**To:** Design
**Subject:** Kick-off, rubber-tracked carrier chassis

A plantation operator builds its own load carriers, drives them and pays for every repair. It wants a bare chassis on two rubber tracks, complete with transmission. Its own workshop adds engine, load bed and hand levers. It will take 100 a year.

**Duty**
- Payload 1,000 kg; allow 150 kg more for engine and bed.
- Climb and hold on 20 degrees, laden.
- Turn laden on rough concrete about one stopped track, with 1,000 N m available at the other track's drive.
- Top speed 4.5 to 6 km/h, because the driver walks; also a low range and reverse.
- Average ground pressure at most 30 kPa, laden.
- Work in mud and water 150 mm deep, with 150 mm clear between the tracks.

**Limits**
- 1.15 m wide for the plantation gates and 2.2 m long for the trailer.
- Bare mass at most 400 kg.

**Interfaces**
- Engine: two B-section V-belts, 40 N m at our input, 1,200 to 1,800 rpm.
- Steering: one pull rod a side with a DIN 71752 clevis, 6 x 12; at most 350 N and 25 mm of stroke.
- Brakes: one cable a side with an M8 adjuster.

**Repairs**
Two people with hand tools must be able to change a track or a wheel bearing on site. The operator has no clean room and no hydraulic test bench. Wearing parts should be stock sizes wherever possible.

**Cost and shop**
Works cost is to stay under €6,000, with at most €40,000 for patterns and jigs. We are a fabrication and machine shop that buys castings from a jobbing foundry. There is no money for dies, and none of our machines can take a whole welded frame.

The designer's answer:

**What the ground asks for**

I start with the mass. A 330 kg chassis, the payload and 150 kg of engine and bed make 1,480 kg, or 14.5 kN. The hardest case for one track's drive is the turn about a stopped track. With a grip of 0.8 and 1,195 mm of track on the ground, the turning moment is 0.8 × 14.5 × 1.195 / 4 = 3.5 kN m. On an 800 mm gauge the driving track must pull 4.3 kN for that, plus about 0.6 kN for its own rolling drag. At a sprocket pitch radius of 100 mm this is 490 N m, so the 1,000 N m asked for leaves room for ruts and kerbs. At 1,000 N m one track pulls 10 kN, and I size the load path for that.

Ground pressure picks the track. A 180 mm track gives 14.5 kN / (2 × 180 × 1,195) = 34 kPa and fails. I take a stock 230 × 52.5 × 66, which gives 26 kPa. A fifth road wheel would lower that, but it would add 250 mm and pass the trailer's limit. The tracks measure 1,030 mm over all, which leaves 60 mm a side at the gateposts.

**Getting all the torque to one track**

Hydraulic motors would steer smoothly. For 1,000 N m at 200 bar each needs 314 cm³ a turn, and at top speed the pair drinks 90 L/min. A pump, motors, tank and cooler of that size take a large share of €6,000, and the operator can't test or clean them. A differential with two brakes is cheap, but it gives both sides equal torque. The stopped side would swallow another 1,000 N m, and the belts don't have it.

So I choose a gearbox with a clutch for each track. Opening one clutch sends the whole torque to the other side. The price is that the tracks can't counter-rotate.

The ratio follows: 1,000 / 40 = 25, or about 28 after four meshes at 3% loss each. Stages of 20:44, 18:45, 21:39 and 15:43 make 29.3, which gives 1,037 N m. A sliding cluster on the input shaft also engages high gear at 12.5 and, through an idler, reverse at 25.3. High gear at 1,800 rpm turns the sprocket at 144 rpm. With 630 mm of track a turn, that is 5.4 km/h.

Each clutch is a steering gear with three dogs, which a spring holds in a common centre gear. At 1,000 N m on the sprocket the dogs carry 188 N m at 19.5 mm radius, or 9.6 kN. With straight flanks, a friction of 0.08 and the spring's 97 N, drawing them out would take about 870 N. The gear's teeth also press its bore on the bush with 7.9 kN, which adds 630 N. The fork works at 40 mm and the steering arm at 125 mm, so the rod would pull 480 N through 22 mm. Only 350 N is allowed, so the flanks of the dogs and their slots slope 3 degrees toward release. That takes 9.6 kN × tan 3° = 500 N off the fork and leaves (870 − 500 + 630) × 40 / 125 = 320 N at the rod. The dogs' own friction, 770 N, still holds them in. With both tracks sharing the torque, the pull is about 170 N. The gear's teeth also slide along the reduction wheel's. At a standstill that adds up to 7.9 kN × 0.08 × 40 / 125 = 200 N at the rod, or half of it with the torque shared; while the gears turn it is less.

All gears are case-hardened 16MnCr5. The case is one iron casting with an opening in the top. A case split along the shafts would be easier to fill, but its bores would then depend on a joint. Here the gears are lowered in and the shafts follow from the side.

**Keeping the gearbox out of the mud**

With the sprocket at wheel height, 138 mm, the case would hang 62 mm above the ground. I raise the sprocket axis to 286 mm, which puts the case's underside at 210 mm. The brake discs, 214 mm across, are then the lowest things between the tracks, at 179 mm.

The sprocket is a laser-cut 42CrMo4 plate, 20 mm thick, between two cast drums that carry the belt. Each half shaft is 42CrMo4. Its thinnest neck is 36.5 mm, where 1,000 N m gives 104 MPa of shear. The sprocket overhangs, so 10 kN of track pull becomes at least 10 × 318 / 133 = 24 kN on the outer taper roller bearing. That is why this one is a 32010.

**Wheels on both sides of the beam**

A beam beside the track would carry its wheels at least 115 mm out. If one axle catches a side's whole weight, 7.3 kN, that is 0.84 kN m, or 550 MPa in a 25 mm axle. I put the beam over the track's middle and hang wheels in pairs. The middle of each bearing pair then sits 15 mm from its support, and the track's guide teeth run between the wheels.

There are 32 wheels, so their process matters. Solid discs would add about 4 kg to each of the 24 lower ones and break the mass limit. Forged wheels need dies. Sand castings with a thin web need only patterns. The lower wheels are ductile iron because they hit stones; the carrier rollers are grey iron. Each wheel has two sealed 6205 bearings, a lip seal inboard and a closed cap outboard, because the hubs run under water. Nothing is sprung; at walking pace I accept that and save the cost.

A steel rail between the guide teeth keeps the track on in a turn.

**A frame that is never machined whole**

The side beams are S355 tube, 80 × 50 × 5, and the two cross members 70 × 50 × 5. Half the payload in the middle of one cross member gives 4.9 kN × 0.8 m / 4 = 0.98 kN m, about 65 MPa, and roughly three times that at the edge of the vent hole underneath.

The welded frame won't be exact, so the joints absorb its error. The gearbox's two axle housings have ears that meet brackets on the front cross member. A shim of 0.5 to 1.5 mm fills each joint, and six M12 screws clamp it. Only then are the holes for two 16 mm dowels a side reamed through ear and bracket together. The brake calipers have slotted feet and are set to their discs.

The rear idler sits on a cranked slider that telescopes in the beam, moved by an M16 rod and two nuts behind a window. With 10 kN in the track, its two strands pull the idler forward with 18 kN, which is 150 MPa at the rod's cross hole. A grease cylinder would be quicker to set, but it leaks when worn; nuts need only a spanner. A welded collar stiffens the beam's mouth where the slider pries at it.

**Bought parts and connections**

I buy the tracks, bearings, seals, calipers and fasteners in stock sizes. There are no hoses or wires. The operator's rods meet the steering arms, and its cables meet the caliper levers.

**Assembly and repair**

The frame is welded and painted, then gets its tensioners, guide rails, axles and inner wheels. The gearbox is built on the bench and screwed on, followed by the brakes, inner drums and sprockets. With the frame on stands and the idlers run forward, each track is hooked over its sprocket and worked round the inner wheels. The outer drums and outer wheels close it in. A worn track comes off in reverse order. For a wheel bearing, both hub caps of the pair come off, one nut is held and the other undone, and the wheel slides off.

**Check against the brief**

- Payload 1,000 kg: to be tested. The edge of the beam's tension window is the frame's weak spot. I estimate 305 MPa there in a laden turn on concrete, against a yield of 355. That stress returns in every such turn, so the window's fatigue life must be worked out before release, and the beam reinforced there if it is too short.
- 1,000 N m at one track: to be tested. The ratio gives 1,037 N m, but only if the losses are as small as I assume. I estimate 1,540 MPa on the final gears' flanks, which suits short turns and not steady work.
- Climbing 20 degrees: met on drive force. The slope takes 5.0 kN and rolling drag 1.1 kN, and low gear gives about 10 kN. Grip and tipping depend on the operator's load bed and are to be tested. The operator must build the bed to these limits: the laden centre of gravity lies at most 600 mm above the ground and 50 mm off the centre line. Lengthwise it lies between the middle of the ground contact, 765 mm behind the sprocket axis, and 100 mm ahead of that; farther back it would load the beam's weak end. If the tracks stop dead with a grip of 0.8, the load's line moves by 600 × 0.8 = 480 mm, and with the 100 mm it stays within the 597 mm to the front wheels' axle. Across the slope it moves by 600 × tan 20° = 218 mm, and with the 50 mm it stays within the 400 mm to a track's middle. Gearbox and engine weigh on the nose, so the payload's middle belongs 800 mm behind the sprocket axis; I estimate that this puts the laden centre of gravity 60 mm ahead of the contact's middle. The rear cross member then takes three quarters of the payload, 7.4 kN. The bed must spread this over the member's whole width, which gives 7.4 kN × 0.8 m / 8 = 0.74 kN m, less than the 0.98 kN m above.
- Holding there: missed until the calipers are chosen. The slope puts 250 N m on each disc, and the operator's levers must latch for parking. The calipers need 430 N m, because in the turn the stopped track drags at its disc with 4.3 kN × 0.1 m; that also gives the parked carrier a margin. With a pad friction of 0.35 at 95 mm radius, each must press with 430 / (2 × 0.35 × 0.095) = 6.5 kN. I have to find a stock caliper that does this on a hand lever's cable and fits its bracket, and then test it.
- Speed: met, 5.4 km/h, with low range and reverse.
- Ground pressure: met, 27 kPa with the idler fully forward.
- Clearance: met, 179 mm.
- Mud and water: seals to be tested.
- Width: met, 1,030 mm.
- Length: met, 1,971 mm from the gear knob to the track with the idler right out.
- Mass: estimated at 330 kg; to be weighed.
- Belts, clevises and adjusters: met. The pulley has two B-section grooves, the steering arms are 5.8 mm thick with a 6.2 mm eye for the 6 x 12 clevis, and the caliper pads on the frame have M8 holes. The pulley needs the operator's guard.
- Rod: stroke met at 22 mm. The pull is missed with 1,000 N m on the opened clutch: I work out 320 N, but up to 520 N at a standstill. With both tracks driving it is 170 N, and up to 270 N at a standstill. A friction of 0.09 instead of 0.08 would already raise the 320 N to 370 N. Either the steering gears are changed to slide out more easily, or the operator must agree that the driver eases the throttle first; this stays open, and the pull is to be tested. Tests must also show that worn dogs still stay in under load.
- Field repair: to be tested; the layout asks only for hand tools and stands.
- Cost and tooling: not costed. The mechanical drive, sand castings, plain tube and unsprung wheels serve them. Quotes and our shop hours still have to be added up against the €6,000, and patterns and jigs against the €40,000, before release.

The model that follows has only an outline in place of the calipers still to be chosen, and they hold up its release, as do the window's fatigue life, the rod's pull and the costing. The bed's limits go to the operator before the first chassis is delivered.

design.py (build123d, millimetres) builds the pieces and their assembly, and ends with product, the parts list, where each made piece names the folder of its shop programs. Its other words: bodies: what moves as one, the first standing still; joins: how the copies of a body hold; joints: a tree, each at 0 in the pose drawn; stops: copies that meet at the end of a range; loops: pins that close a linkage; couples: gears, screws, belts and cables; followers: pushed along until they touch; rolls: how it runs on the floor; springs: their two ends; order: each copy with the way it comes from, and how far; show: about six seconds of the product at work; along: threaded on before the wire is fixed; in_place: wound, tied or threaded where it sits; carries: the load of its use; yearly: how many are made in a year; spec: the ratings, loads, sizes and flows of such a product; tools: tool points with their payload; tolerances: datums, sizes and fits that matter, by piece. Part 1 of 3:

FILE: design.py
"""Rubber-tracked carrier chassis with a belt-driven, clutch-steered gearbox.

x runs rearward from the sprocket axis, z up from the floor; the left side is -y.
"""
import functools
import math

from build123d import *


# ---------------------------------------------------------------- sizes: running gear
PAYLOAD = 1000  # kg
GAUGE = 800
TRACK_Y = GAUGE / 2
SIDES = {"left": -1, "right": 1}
TRACK_W, TRACK_PITCH, TRACK_CORES = 230, 52.5, 66
BELT_T, BELT_EDGE_T, PATH_W = 26, 10, 164
LUG_H, LUG_EDGE_H, LUG_SLANT, LUG_START, LUG_SHOULDER = 22, 11, 28, 22, 96
SIPES, SIPE_PITCH, SIPE_W, SIPE_DEPTH = 6, 11, 3, 3
GUIDE_TOOTH_H, GUIDE_GAP, GUIDE_TOOTH_W = 35, 28, 18
WHEEL_R, CARRIER_R, DRUM_R = 90, 70, 88
AXLE_Z = LUG_H + BELT_T + WHEEL_R
FRONT_X, ROAD_X0, ROAD_STEP = 167, 396, 250
ROAD_X = [ROAD_X0 + i * ROAD_STEP for i in range(4)]
CARRIER_X, CARRIER_Z = (522, 1136), 313
DRIVE_Z = 286
SPROCKET_TEETH, SPROCKET_TIP_R, SPROCKET_T = 12, 107, 20
CORD_DEPTH = SPROCKET_TEETH * TRACK_PITCH / math.tau - DRUM_R  # the cords run on the sprocket's pitch circle

# Wheels: z runs outward from the middle of the track.
RIM_Z0, RIM_Z1, RIM_T = 38, 80, 6.5
HUB_Z0, HUB_Z1, HUB_R, NAVE_R = 37, 86, 42, 32
WEB_T, ROAD_WEB_Z, SPOKED_WEB_Z, CARRIER_WEB_Z = 7, 57, 70, 66
RIBS, RIB_T, RIB_H = 6, 6, 9
WINDOWS, WINDOW_R, WINDOW_W, WINDOW_ARC, WINDOW_START = 4, 63, 30, 38, -15
CAP_SCREWS, CAP_SCREW_R, CAP_THREAD, CAP_T = 3, 34.5, 11, 5
BEARINGS = {"6204": (20, 47, 14), "6205": (25, 52, 15), "32009": (45, 75, 20), "32010": (50, 80, 20), "HK 2020": (20, 26, 20), "K 20x24x13": (20, 24, 13), "HK 1412": (14, 20, 12)}
AXLE_D, WHEEL_BORE, WHEEL_BEARING_W = BEARINGS["6205"]
WHEEL_SEAL = (35, 47, 7)
BOSS_D, BOSS_HOLE, BOSS_END = 40, 40.2, 45
NUT_Z = BOSS_END + 2 * WHEEL_BEARING_W
AXLE_SHOULDER, AXLE_END, AXLE_THREAD = NUT_Z - 3, 88, (20, 1)
SLIP, PRESS, RUN = 0.02, 0.03, 0.06  # on the diameter
EDGE_BREAK, CAST_EDGE_R = 0.4, 1  # on the cut and on the cast edges that a hand meets

# ---------------------------------------------------------------- sizes: frame
WALL, TUBE_R, TUBE_W = 4, 6, 50
BEAM_WALL, BEAM_R, CROSS_WALL, CROSS_R = 5, 8, 5, 7.5  # EN 10210 tube, with inside corners up to R5
BEAM_H, BEAM_X0, BEAM_X1, BEAM_Z0 = 80, 132, 1200, 192
BEAM_Z, BEAM_Z1 = BEAM_Z0 + BEAM_H / 2, BEAM_Z0 + BEAM_H
BEAM_COLLAR, BEAM_COLLAR_T, BEAM_COLLAR_GAP = (104, 66, 12), 12, 0.3  # height, width and corner radius
CROSS_W, CROSS_X = 70, (174, 1006)
CROSS_L, CROSS_Z = GAUGE + TUBE_W - 2 * WALL, BEAM_Z1 + TUBE_W / 2
HANGER_DROP, VENT_D = 32, 5
POST_T, POST_R, POST_FOOT = 20, 28, 90
GUIDE_X = [ROAD_X0 + (i - 0.5) * ROAD_STEP for i in range(4)]
GUIDE_BOLT_Z, GUIDE_BOLT_HOLE, GUIDE_HANGER_L, GUIDE_HANGER_W, GUIDE_HANGER_Z0 = 114, 15, 60, 30, 90
SLEEVE_D, SLEEVE_L = 22, 8
RAIL_T, RAIL_Z0, RAIL_H, RAIL_TAB_W, RAIL_NOSE = 20, 58, 28, 46, 45
ANCHOR_X, ANCHOR_T, WINDOW_H = 1018, 12, 56
WINDOW_CORNERS = ((ANCHOR_X, WINDOW_H, 16), (1055, WINDOW_H, 60), (1090, 24, 15))  # x, the window's height there, and the radius
ANCHOR_H, TENON_H, ANCHOR_HOLE, ANCHOR_SLIDE, TENON_SLOT_R = 45.4, 24, 19, 5, 5
ROD_D, ROD_PITCH, ROD_NUT_H, TENSION_RANGE = 16, 2, 14.8, (-25, 35)
ROD_SEAT, ROD_SEAT_D, ROD_NOSE_R = 75, 20, 7  # the slider rocks on the rod's nose, clear of its shank
ROD_PIN_D, ROD_PIN_HOLE, ROD_PIN_DEPTH = 5, 7, 72
ROD_TIP, SLIDER_Z = -ANCHOR_T - TENSION_RANGE[1] - 5, 2 * ROD_NUT_H - TENSION_RANGE[0] + 0.1  # from the anchor's rear face
SLIDER_X0, SLIDER_H, SLIDER_T, SLIDER_ARM_R = ANCHOR_X + ANCHOR_T + SLIDER_Z, 68, 40, 46
SHANK_T, SLIDER_CHAMFER = 38, 4  # the slider's shank has 2 of play in the tube, and clears its inside corners up to R5.6
SHANK_STEP = (SLIDER_T - SHANK_T) / 2
BRACKET_Y, BRACKET_T, BRACKET_X1, BRACKET_Z0 = 153, 12, 234, 202
EAR_BOLTS, EAR_HOLE, SHIM_T = [(x, z) for x in (62, 88, 114) for z in (-22, 22)], 13, 1
EAR_DOWELS, DOWEL = [(62, 0), (114, 0)], (16, 30)  # they carry the track's pull
PAD_T, PAD_W, PAD_H, PAD_DROP = 15, 104, 60, 22
CALIPER_BOLT_Y, CALIPER_BOLT_Z, CALIPER_SLOT = 38, 20, 6  # the slots let a caliper move 3 each way to its disc
CALIPER_BOLTS = [(y, z) for y in (-CALIPER_BOLT_Y, CALIPER_BOLT_Y) for z in (-CALIPER_BOLT_Z, CALIPER_BOLT_Z)]

# ---------------------------------------------------------------- sizes: gears, all
# (module, teeth, profile shift, pressure angle if it isn't 20)
LOW_PINION, LOW_WHEEL = (2, 20, 0), (2, 44, 0)
HIGH_PINION, HIGH_WHEEL = (2, 33, 0), (2, 31, 0)
REVERSE_IDLER, REVERSE_WHEEL = (2, 18, 0), (2, 38, 0)
COUNTER_PINION, CENTRE_GEAR = (2.5, 18, 0.3), (2.5, 45, -0.3)
STEERING_GEAR, REDUCTION_WHEEL = (2.5, 21, 0, 25), (2.5, 39, 0, 25)
FINAL_PINION, FINAL_WHEEL = (3, 15, 0.2, 25), (3, 43, -0.2, 25)
BOX_SPLINE, INNER_SPLINE, OUTER_SPLINE = (1, 23, 0), (1.5, 27, 0), (1.5, 31, 0)
BACKLASH, SPLINE_PLAY = 0.14, 0.12
TIP_CHAMFER, POINT_DEPTH, POINT_START = 1.5, 3, 1.3  # on the ends of teeth that slide into mesh
UNDER_START = 2.9  # an end that faces another gear of its cluster is pointed through the gaps, from farther out
LOW_RATIO = math.prod(wheel[1] / pinion[1] for wheel, pinion in ((LOW_WHEEL, LOW_PINION), (CENTRE_GEAR, COUNTER_PINION), (REDUCTION_WHEEL, STEERING_GEAR), (FINAL_WHEEL, FINAL_PINION)))


def pressure_angle(gear):
    return gear[3] if len(gear) > 3 else 20


def pitch_r(gear):
    return gear[0] * gear[1] / 2


def tip_r(gear):
    return pitch_r(gear) + gear[0] * (1 + gear[2])


def root_r(gear):
    return pitch_r(gear) - gear[0] * (1.25 - gear[2])


def minor_r(spline):
    """The bore that a splined hub has before it is broached."""
    return round(pitch_r(spline) - 0.65 * spline[0], 1)


def polar(r, angle, about=(0, 0)):
    return about[0] + r * math.cos(math.radians(angle)), about[1] + r * math.sin(math.radians(angle))


def bearing_of(a, b):
    """The direction from a to b, in degrees."""
    return math.degrees(math.atan2(b[1] - a[1], b[0] - a[0]))


def meshed(angle, driver, driven, direction=0):
    """Where a tooth of the driven gear points, if one of the driver's points at angle."""
    return (direction + 180 + 180 / driven[1] - (angle - direction) * driver[1] / driven[1]) % (360 / driven[1])


# The gearbox's own heights count from the plane of its shafts.
REDUCTION_X = -pitch_r(FINAL_PINION) - pitch_r(FINAL_WHEEL)
STEERING_X = REDUCTION_X - pitch_r(STEERING_GEAR) - pitch_r(REDUCTION_WHEEL)
COUNTER_X = STEERING_X - pitch_r(COUNTER_PINION) - pitch_r(CENTRE_GEAR)
INPUT_X = COUNTER_X - pitch_r(LOW_PINION) - pitch_r(LOW_WHEEL)
_a, _b, _c = pitch_r(LOW_PINION) + pitch_r(REVERSE_IDLER), pitch_r(REVERSE_WHEEL) + pitch_r(REVERSE_IDLER), COUNTER_X - INPUT_X
IDLER_ANGLE = -math.degrees(math.acos((_a ** 2 + _c ** 2 - _b ** 2) / (2 * _a * _c)))
REVERSE_AT = polar(_a, IDLER_ANGLE, (INPUT_X, 0))
FACE, SHIFT_STEP, LOW_Y = 12, 14, 14.5
SHIFT = 2 * SHIFT_STEP
END_GEAR_Y = LOW_Y + SHIFT
HUB_L, HUB_SHORT, GEAR_HUB_R, SPACER_BORE = 25.5, 5.5, 16, 25.3
CENTRE_W, PINION_W = 16, 18
(PIN_D, BUSH_D, _), (REVERSE_PIN_D, REVERSE_BUSH_D, _) = BEARINGS["HK 2020"], BEARINGS["HK 1412"]
JOURNAL, CENTRE_CAGE = 0.01, BEARINGS["K 20x24x13"]  # h6 under needles, on the diameter
SEAT_D, SEAT_Y, OIL_NOTCH = 25, 58, (4, 1.5)  # the pins' seats stand proud of the cast walls, and take the gears' end thrust
REVERSE_PIN_HOLE, SEAT_BORE = REVERSE_PIN_D - JOURNAL - PRESS, PIN_D + SLIP  # a seat's bore closes to size as it is pressed in
SEAT_PRESS, PIN_PRESS = 0.025, 0.01  # light fits, because a pin swells its seat and both bear on the grey iron
PILLAR_X, PILLAR_Y, CENTRE_SEAT_Y = (REDUCTION_X - 15.5, REDUCTION_X + 25), 6.5, 8.3  # the pillar carries the reduction gears' pin at its middle
DOGS, DOG_R, DOG_W, DOG_ARC, DOG_SLOT_ARC, DOG_Y = 3, 19.5, 7, 20, 64, 2.5
DOG_SLOPE = 3  # degrees toward release, so that the load helps the fork
STEER_Y = (8.5, 24, 43.5, 47.5)  # teeth, groove, collar, end
STEER_GROOVE_R, STEER_COLLAR_R, OIL_HOLE_D, OIL_HOLE_Y = 19, 27, 4, 40
STEER_BUSH_D, STEER_FLANGE_Y, SPRING_SEAT_Y, CLUTCH_TRAVEL = 26, 54.5, 27.5, 7
CLUTCH_SPRING = dict(wire=2.5, outer=32, active_coils=4, free_length=45, fitted_length=STEER_FLANGE_Y - SPRING_SEAT_Y)
REDUCTION_Y, FINAL_Y, REDUCTION_SEAT_R, FINAL_HUB_R, FINAL_HUB_Y = (10, 24.5), (25.5, 57.5), 23.5, 27, 12
PINION_END, PINION_BUSH_Y, PINION_LIP, COLLAR_SPIGOT = SEAT_Y - 0.2, (13, 34), (21, 55.5), 2.5
KEY_W, KEY_L, KEY_Y, KEY_SEAT, KEY_WAY = 6, 45, 117, 3.5, 2.8  # DIN 6885 A 6 x 6

# Teeth of each shaft, as they stand in low gear.
LOW_ANGLE, HIGH_ANGLE = meshed(0, LOW_PINION, LOW_WHEEL), meshed(0, HIGH_PINION, HIGH_WHEEL)
REVERSE_IDLER_ANGLE = meshed(0, LOW_PINION, REVERSE_IDLER, IDLER_ANGLE)
REVERSE_ANGLE = meshed(REVERSE_IDLER_ANGLE, REVERSE_IDLER, REVERSE_WHEEL, bearing_of(REVERSE_AT, (COUNTER_X, 0)))
STEERING_ANGLE = meshed(0, COUNTER_PINION, CENTRE_GEAR)
REDUCTION_ANGLE = meshed(STEERING_ANGLE, STEERING_GEAR, REDUCTION_WHEEL)
OUTPUT_ANGLE = meshed(REDUCTION_ANGLE, FINAL_PINION, FINAL_WHEEL) + 360 / FINAL_WHEEL[1]

# ---------------------------------------------------------------- sizes: gear case and controls
CASE_Y, ROOM_Y, FACE_Y, CASE_WALL, CASE_R, CASE_TOP, CEILING = 66, 59, 72, 7, 76, 94, 80
CASE_NOSE_X, CASE_TOP_X, CASE_CHIN = -354, (-331, -102), 64
OPENING_X, OPENING_Y = (-312, -146), 44
SHAFT_D, SHAFT_BORE, SHAFT_BEARING_W = BEARINGS["6204"]
SPLINE_END = 60
TWIN_R, TWIN_T, INPUT_SEAL = 40, 12, (28, 40, 7)
TWIN_RECESS = SPLINE_END + SHAFT_BEARING_W - FACE_Y + 0.25
TWIN_BOLTS = [polar(31, a, (x, 0)) for x, angles in ((COUNTER_X, (52, -40)), (INPUT_X, (128, -140))) for a in angles]
PIN_CAP_R, PIN_CAP_T, PIN_CAP_BOLT_R = 27, 5, 20
FLANGE_R, FLANGE_T, FLANGE_TIP_R, SPIGOT_D = 72, 10, 20, 82
FLANGE_SPOT, COVER_SPOT, SPOT_DEPTH = 21, 17, 2
FLANGE_BOLTS = [polar(60, a) for a in (50, 100, 150, -150, -100, -50)]
MOUNTS, MOUNT_R, MOUNT_THREAD = [(-88, 81), (-15, 81)], 14, 22
SHIFT_RAIL_AT, SHIFT_RAIL_D = (-275, 80), 14
SHIFT_RAIL_END, PULLER_THREAD = 63, 12  # in a blind hole; an M8 screw in its outer end draws it
FILLER_AT, BREATHER_AT, PLUG_BOSS_R = (-244, 68), (-55, 28), 15
BLANK_BOSS = ((-105, 46), 11)  # on the left flank
DRAIN_AT, LEVEL_AT = (-121, -56), (-122, 9)  # on the right flank; the oil stands at the shafts' axes, so that every bearing dips
BREATHER_Z = 84
COVER_X, COVER_Y, COVER_T = (-322, -134), 62, 10
COVER_BOLTS = [(x, y) for x in (-310, -204, -149) for y in (-52, 52)]
LEVER_PIVOT, TOWER_TILT, TOWER_H, FINGER_L = (-310, 208), 22, 80, 147
TOWER_FLANGE, TOWER_FLANGE_T, TOWER_BOLT_X, TOWER_THREAD, TOWER_COLLAR_R = (90, 62), 8, 34, 15, 24
FINGER_END = -FINGER_L - 4.5
PIVOT_BALL_D, FINGER_BALL_D, PIVOT_D, LEVER_D, LEVER_SOCKET = 26, 12, 8, 14, (10, 28)
PIVOT_L, PIVOT_SEAT, LEVER_PIN_D, LEVER_PIN_Z = 40, 15, 4, sum(LEVER_SOCKET) / 2
BALL_O_RING, BALL_SEAT = (22, 2), (22.4, 7.5)  # the ring lies on a shoulder under the ball, below the pivot
LEVER_STRAIGHT, LEVER_BEND, LEVER_BEND_R, LEVER_END, KNOB_D = 92, 32, 50, 70, 36
TOWER_SEAT = polar(TOWER_H, TOWER_TILT - 90, LEVER_PIVOT)
FINGER_AT = polar(FINGER_L, TOWER_TILT - 90, LEVER_PIVOT)
LEVER_SWING = math.degrees(math.asin(SHIFT / FINGER_L))
FORK_W, NECK_R, SOCKET_DEPTH, DETENT_D, DETENT_SEAT = 28, 15, 6, 8, 48
PRONG_W, PRONG_R, SHOULDER_R = 19, 19, 17.3  # the fork pushes on plain shoulders, clear of the teeth
NOTCH_DEPTH, NOTCH_ANGLE = 1.8, 120
DETENT_DEPTH = NOTCH_DEPTH + DETENT_D / 2 * (1 - 1 / math.sin(math.radians(NOTCH_ANGLE / 2)))
STOP_Y = FORK_W / 2 + SHIFT + 0.1  # the milled faces that end the fork's travel
DETENT_GROOVES = [i * SHIFT_STEP for i in range(-2, 3)]
DETENT_Z = SHIFT_RAIL_AT[1] - SHIFT_RAIL_D / 2 + DETENT_DEPTH - DETENT_D / 2
DETENT_SPRING_TOP = DETENT_Z - 3  # the ball sits in the last coil
DETENT_SPRING = dict(wire=1.1, outer=7.6, active_coils=9, free_length=25, fitted_length=DETENT_SPRING_TOP - DETENT_SEAT)  # 35 N in a notch
FORK_REACH, FORK_PIN_D, FORK_PIN_L, FORK_T, FORK_R, ROLLER, ROLLER_BORE = 40, 6, 20, 25, (30, 40), (12, 10), 6.2
SPINDLE_X, SPINDLE_D, SPINDLE_HEX, SPINDLE_COLLAR = STEERING_X + FORK_REACH, 20, 17, (30, 4)
SPINDLE_BUSH_D, BRONZE_PRESS, COLLAR_Z = 26, 0.05, CASE_TOP - SPINDLE_COLLAR[1] - 0.2  # the bush closes by 0.04 as it is pressed in
O_RING_LEAD = (0.6, 1.6)  # wide and deep, in the bush's mouth
FORK_PIN_Y = STEER_Y[2] - ROLLER[0] / 2 - 0.1
SPINDLE_Y = FORK_PIN_Y + CLUTCH_TRAVEL / 2
FORK_SWING = math.degrees(math.asin(CLUTCH_TRAVEL / 2 / FORK_REACH))
ARM_Z, ARM_HUB, ARM_T, ARM_L, ARM_LEAD = 114, (15.5, 15), 5.8, 125, 30 - FORK_SWING  # the arms cross above the cover, and their clevises pass over its bolts
ARM_EAR, ARM_SLIT, ARM_SCREW_X, ARM_EYE = (28, 11), 2, -19, 6.2
SPINDLE_TOP = ARM_Z + ARM_HUB[1]
PULLEY_R, PULLEY_Y, GROOVE_Y, GROOVE_W, GROOVE_DEPTH, GROOVE_ANGLE = 85, (94, 156), (106, 125), 16.2, 14.5, 34  # ISO 4183, B section, for datum diameters to 190
GROOVE_EDGE = 0.5
PULLEY_NOSE_Y, PULLEY_SEAT_Y = 90, 146

# ---------------------------------------------------------------- sizes: axles and brakes, z along the half shaft
TUBE_OD, HOUSING_END, HOUSING_END_R = 88, 240, 47
EAR_Y, EAR_T, EAR_H, EAR_PAD_X, EAR_L = BRACKET_Y + BRACKET_T + SHIM_T, 17, 34, 50, 127
EAR_ROOT_R, EAR_BLEND, EAR_GUSSET = 48, 12, 20  # the tube is thicker where the ear grows out of it
EAR_ROOT_Y = (EAR_Y + 1.5, EAR_Y + EAR_T + EAR_GUSSET)
SPIGOT_Y, INNER_BEARING_Y, OUTER_BEARING_Y, OUTPUT_SEAL, BEARING_SHIM = SEAT_Y, 72, 205, (60, 80, 8), (72, 79.8, 4)
HUB_NOSE_D, HUB_LEAD = 56, 3  # the 32010 X's cage needs the room between 56 and 72 across, for 4 beyond its face
INNER_BEARING, OUTER_BEARING = BEARINGS["32009"], BEARINGS["32010"]
HUB_Y, SHAFT_SHOULDER = OUTER_BEARING_Y + OUTER_BEARING[2], INNER_BEARING_Y + INNER_BEARING[2]
CUP_W, CUP_SHOULDER_D, HOUSING_BORE = 15.5, 68, 76
NOSE_D, NECK_BLEND, SHOULDER_BLEND, SPLINE_Y = 30, 3, 0.8, 308  # the half shaft's pilot, its radii and where its outer spline begins
CIRCLIP = (83.5, 2.5)  # DIN 472 for a bore of 80
CIRCLIP_Y = HUB_Y + BEARING_SHIM[2]
HUB_LAND_Y = CIRCLIP_Y + HUB_LEAD
CIRCLIP_GROOVE = (CIRCLIP_Y - 0.15, CIRCLIP_Y + CIRCLIP[1])
DISC_R, DISC_T, DISC_Y, DISC_PILOT = 107, 4, 254, 64
DISC_HOLES, DISC_HOLE_R, DISC_HOLE_D, DISC_BOLTS, DISC_BOLT_R = 10, 57, 24, 5, 40
DISC_BOLTS_AT = [polar(DISC_BOLT_R, 180 / DISC_HOLES + k * 360 / DISC_BOLTS) for k in range(DISC_BOLTS)]
HUB_O_RING, HUB_GROOVE, HUB_FLANGE_Y = (50, 2), (53.1, HOUSING_END + 6, HOUSING_END + 8.7), HOUSING_END + 3
DRUM_SEAT, DRUM_WEB_Z, DRUM_HUB_R, END_WASHER = 66, 73, (35, 40), (60, 12)
SHAFT_END = TRACK_Y + DRUM_SEAT - 2
CALIPER_X = CROSS_X[0] - CROSS_W / 2 - PAD_T
BRAKE_LEVER_X, BRAKE_LEVER_L, BRAKE_SWING = 95, 42, 30
CALIPER_W, CALIPER_FOOT = 40, 10
ADJUSTER_Y, ADJUSTER_Z = CALIPER_W / 2 + 3.5, -41  # in line with the lever's eye


# ---------------------------------------------------------------- the track's path
def path_circles(idler_x):
    """(x, z, radius) of what the track runs on, counter-clockwise."""
    return [(0, DRIVE_Z, DRUM_R), (FRONT_X, AXLE_Z, WHEEL_R), (idler_x, AXLE_Z, WHEEL_R), *[(x, CARRIER_Z, CARRIER_R) for x in CARRIER_X[::-1]]]


def path_runs(idler_x):
    """For each circle: itself, the outward angle at which the track meets it, the angle that it wraps, and the straight that follows."""
    circles, leaves = path_circles(idler_x), []
    for a, b in zip(circles, circles[1:] + circles[:1]):
        span = math.dist(a[:2], b[:2])
        leaves.append((bearing_of(a, b) - math.degrees(math.acos((a[2] - b[2]) / span)), math.sqrt(span ** 2 - (a[2] - b[2]) ** 2)))
    return [(c, leaves[i - 1][0], (leaves[i][0] - leaves[i - 1][0]) % 360, leaves[i][1]) for i, c in enumerate(circles)]


def cord_length(idler_x):
    return sum(math.radians(wrap) * (c[2] + CORD_DEPTH) + straight for c, _, wrap, straight in path_runs(idler_x))


IDLER_X = 1365
for _ in range(8):  # the tensioner sets the idler back until the track is taut
    IDLER_X += (TRACK_CORES * TRACK_PITCH - cord_length(IDLER_X)) / 1.8


def on_path(s):
    """The place s along the cords: x along the track, y across it, z outward from the wheels' path."""
    s %= cord_length(IDLER_X)
    for (x, z, r), meets, wrap, straight in path_runs(IDLER_X):
        arc = math.radians(wrap) * (r + CORD_DEPTH)
        if s <= arc + straight:
            angle = meets + wrap * min(s / arc, 1)
            px, pz = polar(max(s - arc, 0), angle + 90, polar(r, angle, (x, z)))
            return Pos(px, 0, pz) * Rot(0, 90 - angle, 0)
        s -= arc + straight


# ---------------------------------------------------------------- sketches
def C(size):
    return chamfer, size


def R(size):
    return fillet, size


def outline(*corners, plane=Plane.XY):
    """A polygon whose corners may carry a chamfer C(...) or a radius R(...)."""
    points = [c[:2] for c in corners]
    if sum(a[0] * b[1] - b[0] * a[1] for a, b in zip(points, points[1:] + points[:1])) < 0:
        points.reverse()
    with BuildSketch(plane) as sketch:
        Polygon(*points, align=None)
        for x, y, (ease, size) in (c for c in corners if len(c) == 3):
            ease(sketch.vertices().sort_by_distance((x, y, 0))[0], size)
    return sketch.sketch


def section(*corners):
    """Half the section of a round piece, as (radius, z)."""
    return outline(*corners, plane=Plane.XZ)


def ring(inner_d, outer_d, z0, z1, edge=0):
    ease = (C(edge),) if edge else ()
    return section((inner_d / 2, z0), (outer_d / 2, z0, *ease), (outer_d / 2, z1, *ease), (inner_d / 2, z1))


def centred(z):
    """The corners of the centre hole in a shaft's end at z."""
    return [(1.15, z), (0, z - math.copysign(2, z))]


def half_tooth(gear, r, backlash):
    """Half the angle that an involute tooth takes at radius r."""
    module, _, shift = gear[:3]
    pressure = math.radians(pressure_angle(gear))
    here = math.acos(min(pitch_r(gear) * math.cos(pressure) / r, 1))
    thick = module * (math.pi / 2 + 2 * shift * math.tan(pressure)) - backlash
    return math.degrees(thick / (2 * pitch_r(gear)) + math.tan(pressure) - pressure - math.tan(here) + here)


def toothed(gear, z):
    """The outline of a gear or a shaft's spline at height z, with a tooth on +x."""
    root, tip, step = root_r(gear), tip_r(gear), 360 / gear[1]
    foot = max(root, pitch_r(gear) * math.cos(math.radians(pressure_angle(gear))))
    foot = foot if foot - root > 0.3 else root
    with BuildSketch(Plane.XY.offset(z)) as sketch:
        with BuildLine():
            for i in range(gear[1]):
                def flank(r, side, tooth=i):
                    return polar(r, tooth * step + side * half_tooth(gear, r, BACKLASH))
                for side in (-1, 1):
                    ThreePointArc(*[flank(r, side) for r in (foot, 0.6 * foot + 0.4 * tip, tip)])
                    if foot > root:
                        Line(flank(root, side), flank(foot, side))
                ThreePointArc(flank(tip, -1), polar(tip, i * step), flank(tip, 1))
                ThreePointArc(flank(root, 1), polar(root, (i + 0.5) * step), flank(root, -1, i + 1))
        make_face()
    return sketch.sketch


def vee(depth, length):
    """The cut of a 90 degree chamfer mill whose point runs that far below z = 0, from the origin along +x."""
    over = 0.1
    with BuildPart() as cut:
        extrude(outline((0, -depth), (depth + over, over), (-depth - over, over), plane=Plane.YZ), length)
        revolve(outline((0, -depth), (depth + over, over), (0, over), plane=Plane.YZ), Axis.Z, 180)
    return cut.part


def tooth_pointing(gear, z, way, above_root):
    """The vees, one in each gap, that point the teeth's ends at z, which face along way * z."""
    start = root_r(gear) + above_root
    cut = vee(POINT_DEPTH, tip_r(gear) + 1 - start)
    return [Pos(0, 0, z) * Rot(0, 0, (i + 0.5) * 360 / gear[1]) * Pos(start, 0) * Rot(90 - 90 * way, 0, 0) * cut for i in range(gear[1])]


def tip_chamfer(gear, z, way, size=TIP_CHAMFER):
    r = tip_r(gear)
    return section((r - size - 0.5, z + way * 0.5), (r + 0.5, z + way * 0.5), (r + 0.5, z - way * (size + 0.5)))


def sliding_teeth(gear, z, ends, lower_start=POINT_START):
    """Teeth from z upward that slide into mesh by these ends: -1 is the lower one, 1 the upper."""
    with BuildPart() as teeth:
        extrude(toothed(gear, z), FACE)
        for way in ends:
            revolve(tip_chamfer(gear, z + FACE * (way > 0), way), Axis.Z, mode=Mode.SUBTRACT)
            for first in (0, 1, 2):
                add(tooth_pointing(gear, z + FACE * (way > 0), way, POINT_START if way > 0 else lower_start)[first::3], mode=Mode.SUBTRACT)
    return teeth.part


def broach_points(spline, turn=0, outer=None, inner=None, play=SPLINE_PLAY):
    """The corners of the broach that cuts a hub for that spline."""
    outer, inner = outer or tip_r(spline) + play, inner or minor_r(spline) - 0.25
    flank = [(r, half_tooth(spline, r, BACKLASH - 2 * play)) for r in (inner, (inner + outer) / 2, outer)]
    return [polar(r, turn + i * 360 / spline[1] + side * a) for i in range(spline[1]) for side in (-1, 1) for r, a in flank[::-side]]


def splined(spline, **broach):
    with BuildSketch() as sketch:
        Polygon(*broach_points(spline, **broach), align=None)
    return sketch.sketch


def box_section(w, h, plane=Plane.XY, wall=WALL, r=TUBE_R):
    with BuildSketch(plane) as sketch:
        RectangleRounded(w, h, r)
        RectangleRounded(w - 2 * wall, h - 2 * wall, r - wall, mode=Mode.SUBTRACT)
    return sketch.sketch


def hexagon(across_flats, z=0):
    with BuildSketch(Plane.XY.offset(z)) as sketch:
        RegularPolygon(across_flats / 2, 6, major_radius=False)
    return sketch.sketch


def pear(a, b, plane=Plane.XY):
    """The outline round two circles (x, y, radius)."""
    along, lean = bearing_of(a, b), math.degrees(math.acos((a[2] - b[2]) / math.dist(a[:2], b[:2])))
    with BuildSketch(plane) as sketch:
        with BuildLine():
            ThreePointArc(*[polar(a[2], along + t, a) for t in (lean, 180, -lean)])
            Line(polar(a[2], along - lean, a), polar(b[2], along - lean, b))
            ThreePointArc(*[polar(b[2], along + t, b) for t in (-lean, 0, lean)])
            Line(polar(b[2], along + lean, b), polar(a[2], along + lean, a))
        make_face()
    return sketch.sketch


def tapped(d, depth, pitch):
    """A blind thread down from z = 0, with its core hole three pitches deeper."""
    core = (d - pitch) / 2
    return section((0, 0), (d / 2, 0), (d / 2, -depth), (core, -depth), (core, -depth - 3 * pitch), (0, -depth - 3 * pitch - core * 0.36))


@functools.cache
def tapped_hole(d, depth, pitch):
    with BuildPart() as hole:
        revolve(tapped(d, depth, pitch), Axis.Z)
    return hole.part


def drilled(d, length):
    """A drilled hole up from z = 0, with the drill's point below."""
    with BuildPart() as hole:
        revolve(section((0, -0.3 * d), (d / 2, 0), (d / 2, length), (0, length)), Axis.Z)
    return hole.part


UP = (Align.CENTER, Align.CENTER, Align.MIN)


# ---------------------------------------------------------------- track
def track_lug(side):
    """One slanted tread block, with its sipes."""
    def end(x, y, root_w, top_w, height=LUG_H):
        plane = Plane((x, side * y, 0), x_dir=(1, 0, 0), z_dir=(0, -1, 0))
        return outline((-root_w / 2, BELT_T - 7), (root_w / 2, BELT_T - 7), (top_w / 2, BELT_T + height), (-top_w / 2, BELT_T + height), plane=plane)
    slant = math.atan2(LUG_SLANT, LUG_SHOULDER - LUG_START)
    with BuildPart() as lug:
        loft([end(LUG_SLANT / 2, LUG_START, 58, 34), end(-LUG_SLANT / 2, LUG_SHOULDER, 50, 28), end(-LUG_SLANT / 2, TRACK_W / 2 - 2, 46, 30, LUG_EDGE_H)], ruled=True)
        with Locations((0, side * (LUG_START + LUG_SHOULDER) / 2, BELT_T + LUG_H)), GridLocations(0, SIPE_PITCH, 1, SIPES):
            Box(80, SIPE_W, 2 * SIPE_DEPTH, mode=Mode.SUBTRACT)
        with Locations((0, side * (LUG_START + LUG_SHOULDER) / 2, BELT_T + LUG_H)):  # one sipe along the block crosses them
            Box(SIPE_W, (SIPES - 1) * SIPE_PITCH / math.cos(slant), 2 * SIPE_DEPTH, rotation=(0, 0, side * math.degrees(slant)), mode=Mode.SUBTRACT)
    return lug.part


def guide_tooth(side):
    foot, tip = GUIDE_GAP / 2, GUIDE_TOOTH_W / 2
    with BuildPart() as tooth:
        with BuildSketch(Plane((0, side * (foot + tip), 4))):
            Rectangle(28, GUIDE_TOOTH_W)
        with BuildSketch(Plane((0, side * (foot + tip), -GUIDE_TOOTH_H))):
            Rectangle(8, GUIDE_TOOTH_W - 6)
        loft(ruled=True)
    return tooth.part


def make_track():
    """Endless rubber track. Sprocket teeth enter the pockets between its steel cores."""
    belt = [(-PATH_W / 2, 0), (PATH_W / 2, 0), (TRACK_W / 2, BELT_T - BELT_EDGE_T), (TRACK_W / 2, BELT_T), (-TRACK_W / 2, BELT_T), (-TRACK_W / 2, BELT_T - BELT_EDGE_T)]
    pocket = outline((-18.5, -3), (18.5, -3), (8, 21), (-8, 21), plane=Plane.XZ)
    first = math.radians((OUTPUT_ANGLE - path_runs(IDLER_X)[0][1]) % (360 / SPROCKET_TEETH)) * (DRUM_R + CORD_DEPTH)
    cores = [on_path(first + (i + 0.5) * TRACK_PITCH) for i in range(TRACK_CORES)]
    lugs, teeth = [track_lug(side) for side in (-1, 1)], [guide_tooth(side) for side in (-1, 1)]
    with BuildPart() as track:
        s = 0
        for (x, z, r), _, wrap, straight in path_runs(IDLER_X):
            arc = math.radians(wrap) * (r + CORD_DEPTH)
            revolve(on_path(s) * outline(*belt, plane=Plane.YZ), Axis((x, 0, z), (0, -1, 0)), wrap)
            extrude(on_path(s + arc) * outline(*belt, plane=Plane.YZ), -straight)
            s += arc + straight
        add([core * lugs[i % 2] for i, core in enumerate(cores)] + [core * tooth for core in cores for tooth in teeth])
        extrude([face for i in range(TRACK_CORES) for face in (on_path(first + i * TRACK_PITCH) * pocket).faces()], SPROCKET_T / 2 + 2, both=True, mode=Mode.SUBTRACT)
        split(bisect_by=Plane.XY)  # the floor flattens the tread
    return track.part


# ---------------------------------------------------------------- wheels
def wheel_section(radius, web_z):
    """Rim, web and hub of a cast wheel, bored for its seal and two bearings."""
    rim, bore, seal = radius - RIM_T, (WHEEL_BORE - SLIP) / 2, WHEEL_SEAL[1] / 2
    return section(
        (seal, HUB_Z0, C(0.8)), (NAVE_R, HUB_Z0, C(EDGE_BREAK)), (NAVE_R + 1, web_z, R(4)), (rim - 1, web_z, R(3)), (rim, RIM_Z0, R(CAST_EDGE_R)),
        (radius, RIM_Z0, C(1.5)), (radius, RIM_Z1, C(1.5)), (rim, RIM_Z1, R(CAST_EDGE_R)), (rim - 0.6, web_z + WEB_T, R(2.5)),
        (HUB_R + 0.8, web_z + WEB_T, R(3)), (HUB_R, HUB_Z1, C(EDGE_BREAK)), (bore, HUB_Z1, C(0.8)), (bore, BOSS_END), (seal, BOSS_END))


def wheel_rib():
    web = ROAD_WEB_Z + WEB_T
    half = [(RIB_T / 2 + 4, web - 1), (RIB_T / 2 + 4, web), (RIB_T / 2 + 0.6, web, R(3)), (RIB_T / 2, web + RIB_H, R(1.5))]
    with BuildPart() as rib:
        extrude(outline(*half, *[(-y, *rest) for y, *rest in half[::-1]], plane=Plane.YZ.offset(HUB_R - 2)), WHEEL_R - RIM_T - HUB_R + 3)
    return rib.part


def wheel_window(web_z):
    with BuildPart() as window:
        with BuildSketch(Plane.XY.offset(web_z - 4)):
            SlotArc(Edge.make_circle(WINDOW_R, start_angle=-WINDOW_ARC / 2, end_angle=WINDOW_ARC / 2), WINDOW_W - 1)
        extrude(amount=WEB_T + 8, taper=-3)
    return window.part


def cast_wheel(radius, web_z, ribs=0, windows=0):
    with BuildPart() as wheel:
        revolve(wheel_section(radius, web_z), Axis.Z)
        if ribs:
            with PolarLocations(0, ribs):
                add(wheel_rib())
        if windows:
            with PolarLocations(0, windows, start_angle=WINDOW_START):
                add(wheel_window(web_z), mode=Mode.SUBTRACT)
        with Locations((0, 0, HUB_Z1)), PolarLocations(CAP_SCREW_R, CAP_SCREWS):
            add(tapped_hole(6, CAP_THREAD, 1), mode=Mode.SUBTRACT)
    return wheel.part


def make_road_wheel():
    return cast_wheel(WHEEL_R, ROAD_WEB_Z, ribs=RIBS)


def make_spoked_wheel():
    return cast_wheel(WHEEL_R, SPOKED_WEB_Z, windows=WINDOWS)


def make_carrier_roller():
    return cast_wheel(CARRIER_R, CARRIER_WEB_Z)


def make_hub_cap():
    """Its spigot holds the outer rings in the hub."""
    spigot, top = WHEEL_BORE / 2 - 0.06, HUB_Z1 + CAP_T
    with BuildPart() as cap:
        revolve(section((0, top - 1), (21, top - 1, R(2)), (22, NUT_Z + 0.1), (spigot, NUT_Z + 0.1, C(0.8)), (spigot, HUB_Z1), (HUB_R - 0.5, HUB_Z1),
                        (HUB_R - 0.5, top, C(1)), (28, top), (23, top + 3, R(8)), (0, top + 3)), Axis.Z)
        with Locations((0, 0, top)), PolarLocations(CAP_SCREW_R, CAP_SCREWS):
            Hole(3.3)
    return cap.part


def make_wheel_axle():
    seat, threaded = (AXLE_D - SLIP) / 2, AXLE_THREAD[0] / 2
    end = [(seat, AXLE_SHOULDER, C(1)), (threaded, AXLE_SHOULDER), (threaded, AXLE_END, C(1)), *centred(AXLE_END)]
    with BuildPart() as axle:
        revolve(section(*end, *[(r, -z, *ease) for r, z, *ease in end[::-1]]), Axis.Z)
    return axle.part


def make_axle_boss():
    """Each end is a seal's land, and bears on the bearing's inner ring only."""
    land, land_from = WHEEL_SEAL[0] / 2, HUB_Z0 - 3
    end = [(BOSS_D / 2, land_from, C(0.8)), (land, land_from), (land, BOSS_END, C(1)), (AXLE_D / 2, BOSS_END, C(0.5))]
    with BuildPart() as boss:
        revolve(section(*end, *[(r, -z, *ease) for r, z, *ease in end[::-1]]), Axis.Z)
    return boss.part


# ---------------------------------------------------------------- frame
def beam_window():
    """Its ends are well rounded, because the beam twists here in every turn."""
    return outline(*[(x, side * height / 2, R(r)) for side in (1, -1) for x, height, r in WINDOW_CORNERS[::side]], plane=Plane.XZ)


def tenon_slot():
    with BuildSketch(Plane.XZ) as slot, Locations((ANCHOR_X, 0)):
        RectangleRounded(ANCHOR_T + ANCHOR_SLIDE + 0.6, TENON_H + 2 * TENON_SLOT_R + 0.6, TENON_SLOT_R, align=(Align.MIN, Align.CENTER))
    return slot.sketch


def make_side_beam():
    """The window in its outer flank lets a 24 mm spanner at the tension nuts."""
    with BuildPart() as beam:
        extrude(box_section(TUBE_W, BEAM_H, Plane.YZ.offset(BEAM_X0), BEAM_WALL, BEAM_R), BEAM_X1 - BEAM_X0)
        extrude(beam_window(), TUBE_W, dir=(0, -1, 0), mode=Mode.SUBTRACT)
        extrude(tenon_slot(), TUBE_W, dir=(0, 1, 0), mode=Mode.SUBTRACT)
    return beam.part


def make_cross_member():
    with BuildPart() as member:
        extrude(box_section(CROSS_W, TUBE_W, Plane.XZ, CROSS_WALL, CROSS_R), CROSS_L / 2, both=True)
        with Locations((0, 0, -TUBE_W / 2)):  # vent
            Cylinder(VENT_D / 2, 4 * WALL, mode=Mode.SUBTRACT)
    return member.part


def make_wheel_hanger():
    with BuildPart() as hanger:
        extrude(box_section(CROSS_W, TUBE_W, Plane.XY.offset(-HANGER_DROP)), BEAM_Z0 - AXLE_Z + HANGER_DROP)
        Cylinder(BOSS_HOLE / 2, 2 * TUBE_W, rotation=(90, 0, 0), mode=Mode.SUBTRACT)
    return hanger.part


def make_carrier_post():
    """A plate that the track's two rows of guide teeth straddle."""
    x, y = POST_FOOT / 2, BEAM_Z1 - CARRIER_Z
    touch_x, touch_y = polar(POST_R, bearing_of((0, 0), (x, y)) + math.degrees(math.acos(POST_R / math.hypot(x, y))))
    with BuildPart() as post:
        with BuildSketch():
            with BuildLine():
                Polyline((-touch_x, touch_y), (-x, y), (x, y), (touch_x, touch_y))
                ThreePointArc((touch_x, touch_y), (0, POST_R), (-touch_x, touch_y))
            make_face()
        extrude(amount=POST_T)
        Hole(BOSS_HOLE / 2)
    return post.part


def make_guide_hanger():
    with BuildPart() as hanger:
        extrude(box_section(GUIDE_HANGER_L, GUIDE_HANGER_W, Plane.XY.offset(GUIDE_HANGER_Z0 - GUIDE_BOLT_Z)), BEAM_Z0 - GUIDE_HANGER_Z0)
        Cylinder(GUIDE_BOLT_HOLE / 2, 2 * TUBE_W, rotation=(90, 0, 0), mode=Mode.SUBTRACT)
        Cylinder(SLEEVE_D / 2 + 0.25, TUBE_W, rotation=(90, 0, 0), align=UP, mode=Mode.SUBTRACT)
    return hanger.part


def make_guide_sleeve():
    """Passes the hanger's inner wall, so that the bolt clamps the rail to the outer one."""
    with BuildPart() as sleeve:
        revolve(ring(GUIDE_BOLT_HOLE, SLEEVE_D, 0, SLEEVE_L, 0.5), Axis.Z)
    return sleeve.part


def tube_cap(w, r):
    with BuildPart() as cap:
        with BuildSketch():
            RectangleRounded(w - 2, TUBE_W - 2, r - 1)
        extrude(amount=WALL)
    return cap.part


def make_tube_cap():
    return tube_cap(CROSS_W, CROSS_R)


def make_beam_cap():
    return tube_cap(BEAM_H, BEAM_R)


def make_beam_collar():
    """Fits round the beam and is welded round its open end, so that the idler's slider can't lever it open."""
    with BuildPart() as collar:
        with BuildSketch():
            RectangleRounded(*BEAM_COLLAR)
            RectangleRounded(BEAM_H + 2 * BEAM_COLLAR_GAP, TUBE_W + 2 * BEAM_COLLAR_GAP, BEAM_R + BEAM_COLLAR_GAP, mode=Mode.SUBTRACT)
        extrude(amount=BEAM_COLLAR_T)
    return collar.part


def make_rod_anchor():
    """Goes in through the beam's window and slides forward, until a tenon bears on each flank."""
    half, tenon, end, step = ANCHOR_H / 2, TENON_H / 2, TUBE_W / 2 + WALL, TUBE_W / 2 - BEAM_WALL - 0.6
    side = [(tenon, -end, R(2)), (tenon, -step), (half, -step, R(2)), (half, step, R(2)), (tenon, step), (tenon, end, R(2))]
    with BuildPart() as anchor:
        extrude(outline(*side, *[(-x, *rest) for x, *rest in side[::-1]]), ANCHOR_T)
        Hole(ANCHOR_HOLE / 2)
    return anchor.part


def make_gearbox_shim():
    """Chosen from 0.5 to 1.5 thick: it takes up the weldment's error, and lines the sprocket up with the wheels."""
    with BuildPart() as shim:
        extrude(ear_outline(EAR_PAD_X, 0), SHIM_T)
        with Locations(*EAR_BOLTS):
            Hole(EAR_HOLE / 2)
        with Locations(*EAR_DOWELS):
            Hole(DOWEL[0] / 2 + 0.5)
    return shim.part


def make_gearbox_bracket():
    """A plate that is welded round three faces of the front cross member. Its holes are finished after welding."""
    top, notch, under, bottom = CROSS_Z + TUBE_W / 2 - DRIVE_Z, CROSS_X[0] - CROSS_W / 2, BEAM_Z1 - DRIVE_Z, BRACKET_Z0 - DRIVE_Z
    with BuildPart() as bracket:
        with BuildSketch():
            add(outline((12, top - 2), (notch, top - 2), (notch, under), (notch + CROSS_W, under), (notch + CROSS_W, top - 2), (BRACKET_X1, top - 2, R(6)), (BRACKET_X1, bottom, R(30)), (70, bottom, R(20)), (12, -56, R(5))))
            Circle(TUBE_OD / 2 + 2, mode=Mode.SUBTRACT)
            fillet([v for v in vertices() if abs(math.hypot(v.X, v.Y) - TUBE_OD / 2 - 2) < 0.01], 2)
        extrude(amount=BRACKET_T)
        with Locations(*[(x, z, BRACKET_T) for x, z in EAR_BOLTS]):
            Hole(6)  # M12
        with Locations(*[(x, z, BRACKET_T) for x, z in EAR_DOWELS]):
            Hole((DOWEL[0] - SLIP) / 2)
    return bracket.part


def make_caliper_pad():
    """Carries the caliper, and below it the M8 adjuster of the brake cable's sheath. Its x points down."""
    with BuildPart() as pad:
        with BuildSketch(), Locations((PAD_DROP / 2, 0)):
            RectangleRounded(PAD_H + PAD_DROP, PAD_W, 6)
        extrude(amount=PAD_T)
        with Locations(*[(z, y, PAD_T) for y, z in CALIPER_BOLTS]):
            Hole(5)  # M10
        with Locations(*[(-ADJUSTER_Z, way * ADJUSTER_Y, PAD_T) for way in (-1, 1)]):
            Hole(4)  # M8
    return pad.part


def make_guide_rail():
    """Runs between the two rows of guide teeth, so that the track can't leave the wheels in a turn."""
    x0, x1, top, tab = GUIDE_X[0] - RAIL_NOSE, GUIDE_X[-1] + RAIL_NOSE, RAIL_Z0 + RAIL_H, RAIL_TAB_W / 2
    tabs = [corner for x in GUIDE_X[::-1] for corner in ((x + tab, top, R(3)), (x + tab, GUIDE_BOLT_Z + 40, C(4)), (x - tab, GUIDE_BOLT_Z + 40, C(4)), (x - tab, top, R(3)))]
    with BuildPart() as rail:
        extrude(outline((x0, top, R(3)), (x0, RAIL_Z0, R(20)), (x1, RAIL_Z0, R(20)), (x1, top, R(3)), *tabs), RAIL_T)
        with Locations(*[(x, GUIDE_BOLT_Z, RAIL_T) for x in GUIDE_X]):
            Hole(GUIDE_BOLT_HOLE / 2)
    return rail.part


CRANK_X = BEAM_X1 + 1 - TENSION_RANGE[0] - IDLER_X  # the end of the shank that enters the beam


def slider_outline():
    """The idler's crank, about its axle."""
    x0, mid, r, half = SLIDER_X0 - IDLER_X, BEAM_Z - AXLE_Z, SLIDER_ARM_R, SLIDER_H / 2
    with BuildSketch() as sketch:
        add(outline((x0, mid + half, C(3)), (x0, mid - half, C(3)), (CRANK_X + 8, mid - half, R(8)), (CRANK_X + 8, 0, R(30)), (CRANK_X + 58, -r + 14, R(40)),
                    (r - 10, -r + 14, R(30)), (r - 10, r + 4, R(40)), (CRANK_X + 52, r + 4, R(10)), (CRANK_X + 18, mid + half, R(25))))
    return sketch.sketch

def make_idler_slider():
    """Its shank is milled to slide in the beam, and the four long edges are chamfered, to clear the corners inside."""
    shank = CRANK_X - SLIDER_X0 + IDLER_X + 1
    edge = vee(SHANK_STEP + SLIDER_CHAMFER + 1, shank)
    with BuildPart() as slider:
        extrude(slider_outline(), SLIDER_T / 2, both=True)
        with Locations(*[(CRANK_X - shank / 2, BEAM_Z - AXLE_Z, way * SLIDER_T / 2) for way in (-1, 1)]):
            Box(shank, BEAM_H, 2 * SHANK_STEP, mode=Mode.SUBTRACT)
        add([Pos(CRANK_X, BEAM_Z - AXLE_Z + side * (SLIDER_H / 2 + 1), way * SLIDER_T / 2) * Rot(90 - 90 * way, 0, 180) * edge for side in (-1, 1) for way in (-1, 1)], mode=Mode.SUBTRACT)
        Hole(BOSS_HOLE / 2)
        with Locations((SLIDER_X0 - IDLER_X + ROD_SEAT, BEAM_Z - AXLE_Z, 0)):  # the rod's seat
            add(drilled(ROD_SEAT_D, ROD_SEAT), rotation=(0, -90, 0), mode=Mode.SUBTRACT)
        with Locations((SLIDER_X0 - IDLER_X + ROD_PIN_DEPTH, BEAM_Z - AXLE_Z, 0)):
            Hole(ROD_PIN_HOLE / 2)
    return slider.part


ROD_END = SLIDER_Z + ROD_SEAT + 0.6 * ((ROD_SEAT_D - ROD_D) / 2 + ROD_NOSE_R) + ROD_NOSE_R * (1 - math.hypot(1, 0.6))  # the nose touches the seat's cone
ROD_THREAD_END = SLIDER_Z + 4


def make_tension_rod():
    """Its round, greased nose bears in the slider, and a pin that has play there keeps it from turning. The nuts on it push against the anchor."""
    r = ROD_D / 2
    with BuildPart() as rod:
        revolve(section(*centred(ROD_TIP)[::-1], (r, ROD_TIP, C(1.5)), (r, ROD_END, R(ROD_NOSE_R)), (0, ROD_END)), Axis.Z)
        with Locations((0, 0, SLIDER_Z + ROD_PIN_DEPTH)):
            Cylinder(ROD_PIN_D / 2, 2 * ROD_D, rotation=(90, 0, 0), mode=Mode.SUBTRACT)
    return rod.part


# ---------------------------------------------------------------- sprockets, brakes and half shafts
def sprocket_outline():
    with BuildSketch() as sketch:
        Circle(DRUM_R - 1)
        with PolarLocations(0, SPROCKET_TEETH):
            add(outline((DRUM_R - 5, -15.5), (SPROCKET_TIP_R, -5.5, R(3)), (SPROCKET_TIP_R, 5.5, R(3)), (DRUM_R - 5, 15.5)))
        fillet([v for v in vertices() if abs(math.hypot(v.X, v.Y) - DRUM_R + 1) < 0.01], 8)
        with PolarLocations(58, SPROCKET_TEETH // 2):
            Circle(19, mode=Mode.SUBTRACT)
    return sketch.sketch


def make_sprocket():
    with BuildPart() as sprocket:
        extrude(sprocket_outline(), SPROCKET_T / 2, both=True)
        Hole(minor_r(OUTER_SPLINE))
        extrude(splined(OUTER_SPLINE), SPROCKET_T, both=True, mode=Mode.SUBTRACT)
    return sprocket.part


def make_sprocket_drum():
    """Carries the track on each side of the sprocket."""
    bore, rim, web, recess = minor_r(OUTER_SPLINE), DRUM_R - RIM_T, DRUM_WEB_Z, DISC_PILOT / 2 + 0.5
    with BuildPart() as drum:
        revolve(section((bore, SPROCKET_T / 2, C(0.8)), (DRUM_HUB_R[0], SPROCKET_T / 2), (DRUM_HUB_R[1], web, R(6)), (rim - 1.2, web, R(4)), (rim, RIM_Z0), (DRUM_R, RIM_Z0, C(1.5)),
                        (DRUM_R, RIM_Z1, C(2)), (recess, RIM_Z1, C(0.8)), (recess, DRUM_SEAT), (bore, DRUM_SEAT)), Axis.Z)
        extrude(splined(OUTER_SPLINE), RIM_Z1, mode=Mode.SUBTRACT)
    return drum.part


def make_end_washer():
    with BuildPart() as washer:
        revolve(ring(17, END_WASHER[0], 0, END_WASHER[1]), Axis.Z)
    return washer.part


def make_brake_hub():
    """Clamps the outer bearing, carries the disc, and runs in the seal on a hardened and ground land. An O-ring keeps the oil out of its spline."""
    seat, end, bore, land, barrel = OUTER_BEARING[0] / 2 + 0.05, TRACK_Y - DRUM_SEAT, minor_r(OUTER_SPLINE), OUTPUT_SEAL[0] / 2, DISC_PILOT / 2 - 0.1
    with BuildPart() as hub:
        revolve(section((seat, HUB_Y, C(0.5)), (HUB_NOSE_D / 2, HUB_Y), (HUB_NOSE_D / 2, CIRCLIP_Y), (land, HUB_LAND_Y), (land, HUB_FLANGE_Y), (HOUSING_END_R, HUB_FLANGE_Y, C(0.5)), (HOUSING_END_R, DISC_Y, C(0.5)),
                        (barrel, DISC_Y), (barrel, end, C(1)), (bore, end), (bore, SPLINE_Y + 4), (seat, SPLINE_Y + 1)), Axis.Z)
        revolve(ring(0, *HUB_GROOVE), Axis.Z, mode=Mode.SUBTRACT)
        extrude(splined(OUTER_SPLINE), end, mode=Mode.SUBTRACT)
        with Locations(*[(x, y, DISC_Y) for x, y in DISC_BOLTS_AT]):
            Hole(4)  # M8
    return hub.part


def make_brake_disc():
    with BuildPart() as disc:
        with BuildSketch():
            Circle(DISC_R)
            Circle(DISC_PILOT / 2 + 0.1, mode=Mode.SUBTRACT)
            with PolarLocations(DISC_HOLE_R, DISC_HOLES):
                Circle(DISC_HOLE_D / 2, mode=Mode.SUBTRACT)
            with Locations(*DISC_BOLTS_AT):
                Circle(4.2, mode=Mode.SUBTRACT)
            for radius, lead in ((80, 0), (88, 12), (96, 24)):  # holes that clear the pads
                with PolarLocations(radius, DISC_HOLES, start_angle=lead):
                    Circle(3, mode=Mode.SUBTRACT)
        extrude(amount=DISC_T)
    return disc.part


INNER_SEAT, OUTER_SEAT, HUB_SEAT = (INNER_BEARING[0] + SLIP) / 2, (OUTER_BEARING[0] + SLIP) / 2, (OUTER_BEARING[0] - RUN) / 2
# The necks in which the splines run out, by their four corners.
INNER_NECK = [(tip_r(INNER_SPLINE) + 1, FINAL_Y[1] - NECK_BLEND), (root_r(INNER_SPLINE) - 0.1, FINAL_Y[1] - NECK_BLEND), (root_r(INNER_SPLINE) - 0.1, INNER_BEARING_Y - 6), (INNER_SEAT, INNER_BEARING_Y)]
OUTER_NECK = [(HUB_SEAT, SPLINE_Y - 23), (root_r(OUTER_SPLINE) - 0.1, SPLINE_Y - 13), (root_r(OUTER_SPLINE) - 0.1, SPLINE_Y), (tip_r(OUTER_SPLINE) + 1, SPLINE_Y)]


def make_half_shaft():
    """Its nose finds the final wheel's bore, and the cone on its spline lifts the wheel into line. Every shoulder has a radius."""
    (neck_in, _), (neck_out, _), blend, nose = INNER_NECK[1], OUTER_NECK[1], R(NECK_BLEND), 0.3
    with BuildPart() as shaft:
        revolve(section((1.15, nose), (0, nose + 2), (0, SHAFT_END), (neck_out, SHAFT_END), (*OUTER_NECK[1], blend), OUTER_NECK[0], (HUB_SEAT, HUB_Y + 1), (OUTER_SEAT, HUB_Y),
                        (OUTER_SEAT, OUTER_BEARING_Y, R(SHOULDER_BLEND)), (OUTER_SEAT + 4, OUTER_BEARING_Y, C(0.5)), (OUTER_SEAT + 4, OUTER_BEARING_Y - 10), (INNER_SEAT + 3.5, SHAFT_SHOULDER + 10),
                        (INNER_SEAT + 3.5, SHAFT_SHOULDER, C(0.5)), (INNER_SEAT, SHAFT_SHOULDER, R(SHOULDER_BLEND)), INNER_NECK[3], (*INNER_NECK[2], blend), (neck_in, FINAL_HUB_Y),
                        (NOSE_D / 2, FINAL_HUB_Y), (NOSE_D / 2, nose, C(1.5))), Axis.Z)
        extrude(toothed(INNER_SPLINE, FINAL_HUB_Y), FINAL_Y[1] - FINAL_HUB_Y)
        extrude(toothed(OUTER_SPLINE, SPLINE_Y - NECK_BLEND), SHAFT_END - SPLINE_Y + NECK_BLEND)
        for top, foot, way in ((*INNER_NECK[:2], 1), (*OUTER_NECK[:1:-1], -1)):
            revolve(section(top, (*foot, blend), (foot[0], foot[1] + way * (NECK_BLEND + 1)), (top[0], top[1] + way * (NECK_BLEND + 1))), Axis.Z, mode=Mode.SUBTRACT)
        revolve(tip_chamfer(INNER_SPLINE, FINAL_HUB_Y, -1, 3), Axis.Z, mode=Mode.SUBTRACT)
        revolve(tip_chamfer(OUTER_SPLINE, SHAFT_END, 1), Axis.Z, mode=Mode.SUBTRACT)
        with Locations((0, 0, SHAFT_END)):
            add(tapped_hole(16, 31, 2), mode=Mode.SUBTRACT)
    return shaft.part


def make_wheel_spacer():
    """Rides on both half shafts' noses; between it and the housings' spigots the final wheels keep their places."""
    with BuildPart() as spacer:
        revolve(ring(NOSE_D + 0.5, 2 * FINAL_HUB_R - 4, 0.3 - FINAL_HUB_Y, FINAL_HUB_Y - 0.3, 0.5), Axis.Z)
    return spacer.part


def make_bearing_shim():
    """Bears on the outer bearing's cup, and keeps the circlip off its cage. It is faced to suit, for 0.05 of end float."""
    with BuildPart() as shim:
        revolve(ring(*BEARING_SHIM[:2], 0, BEARING_SHIM[2]), Axis.Z)
    return shim.part


def flange_outline(plane=Plane.XY):
    """The axle housing's flange; its tip closes the reduction gear's pin."""
    return pear((0, 0, FLANGE_R), (REDUCTION_X, 0, FLANGE_TIP_R), plane)


def ear_outline(x0, z):
    return outline((x0, -EAR_H), (EAR_L - 1, -EAR_H, R(14)), (EAR_L, -8), (EAR_L, 8), (EAR_L - 1, EAR_H, R(14)), (x0, EAR_H), plane=Plane.XY.offset(z))


def ear_root():
    """The ear's edges blend into the tube, and leave a socket its way to the flange bolts."""
    with BuildSketch(Plane.XY.offset(EAR_Y)) as sketch:
        add(ear_outline(0, 0))
        Circle(EAR_ROOT_R)
        fillet([v for v in vertices() if abs(math.hypot(v.X, v.Y) - EAR_ROOT_R) < 0.01], EAR_BLEND)
    return sketch.sketch


def ear_gusset():
    """The ear thickens from its pad to the tube, to spread the track's pull along the wall."""
    (near, far), pad, toe, heel = EAR_ROOT_Y, EAR_Y + EAR_T, EAR_PAD_X - 1, EAR_PAD_X + 5
    return outline((0, near), (heel, near), (heel, pad), (toe, pad), (toe - EAR_GUSSET, far), (0, far), plane=Plane.XZ)
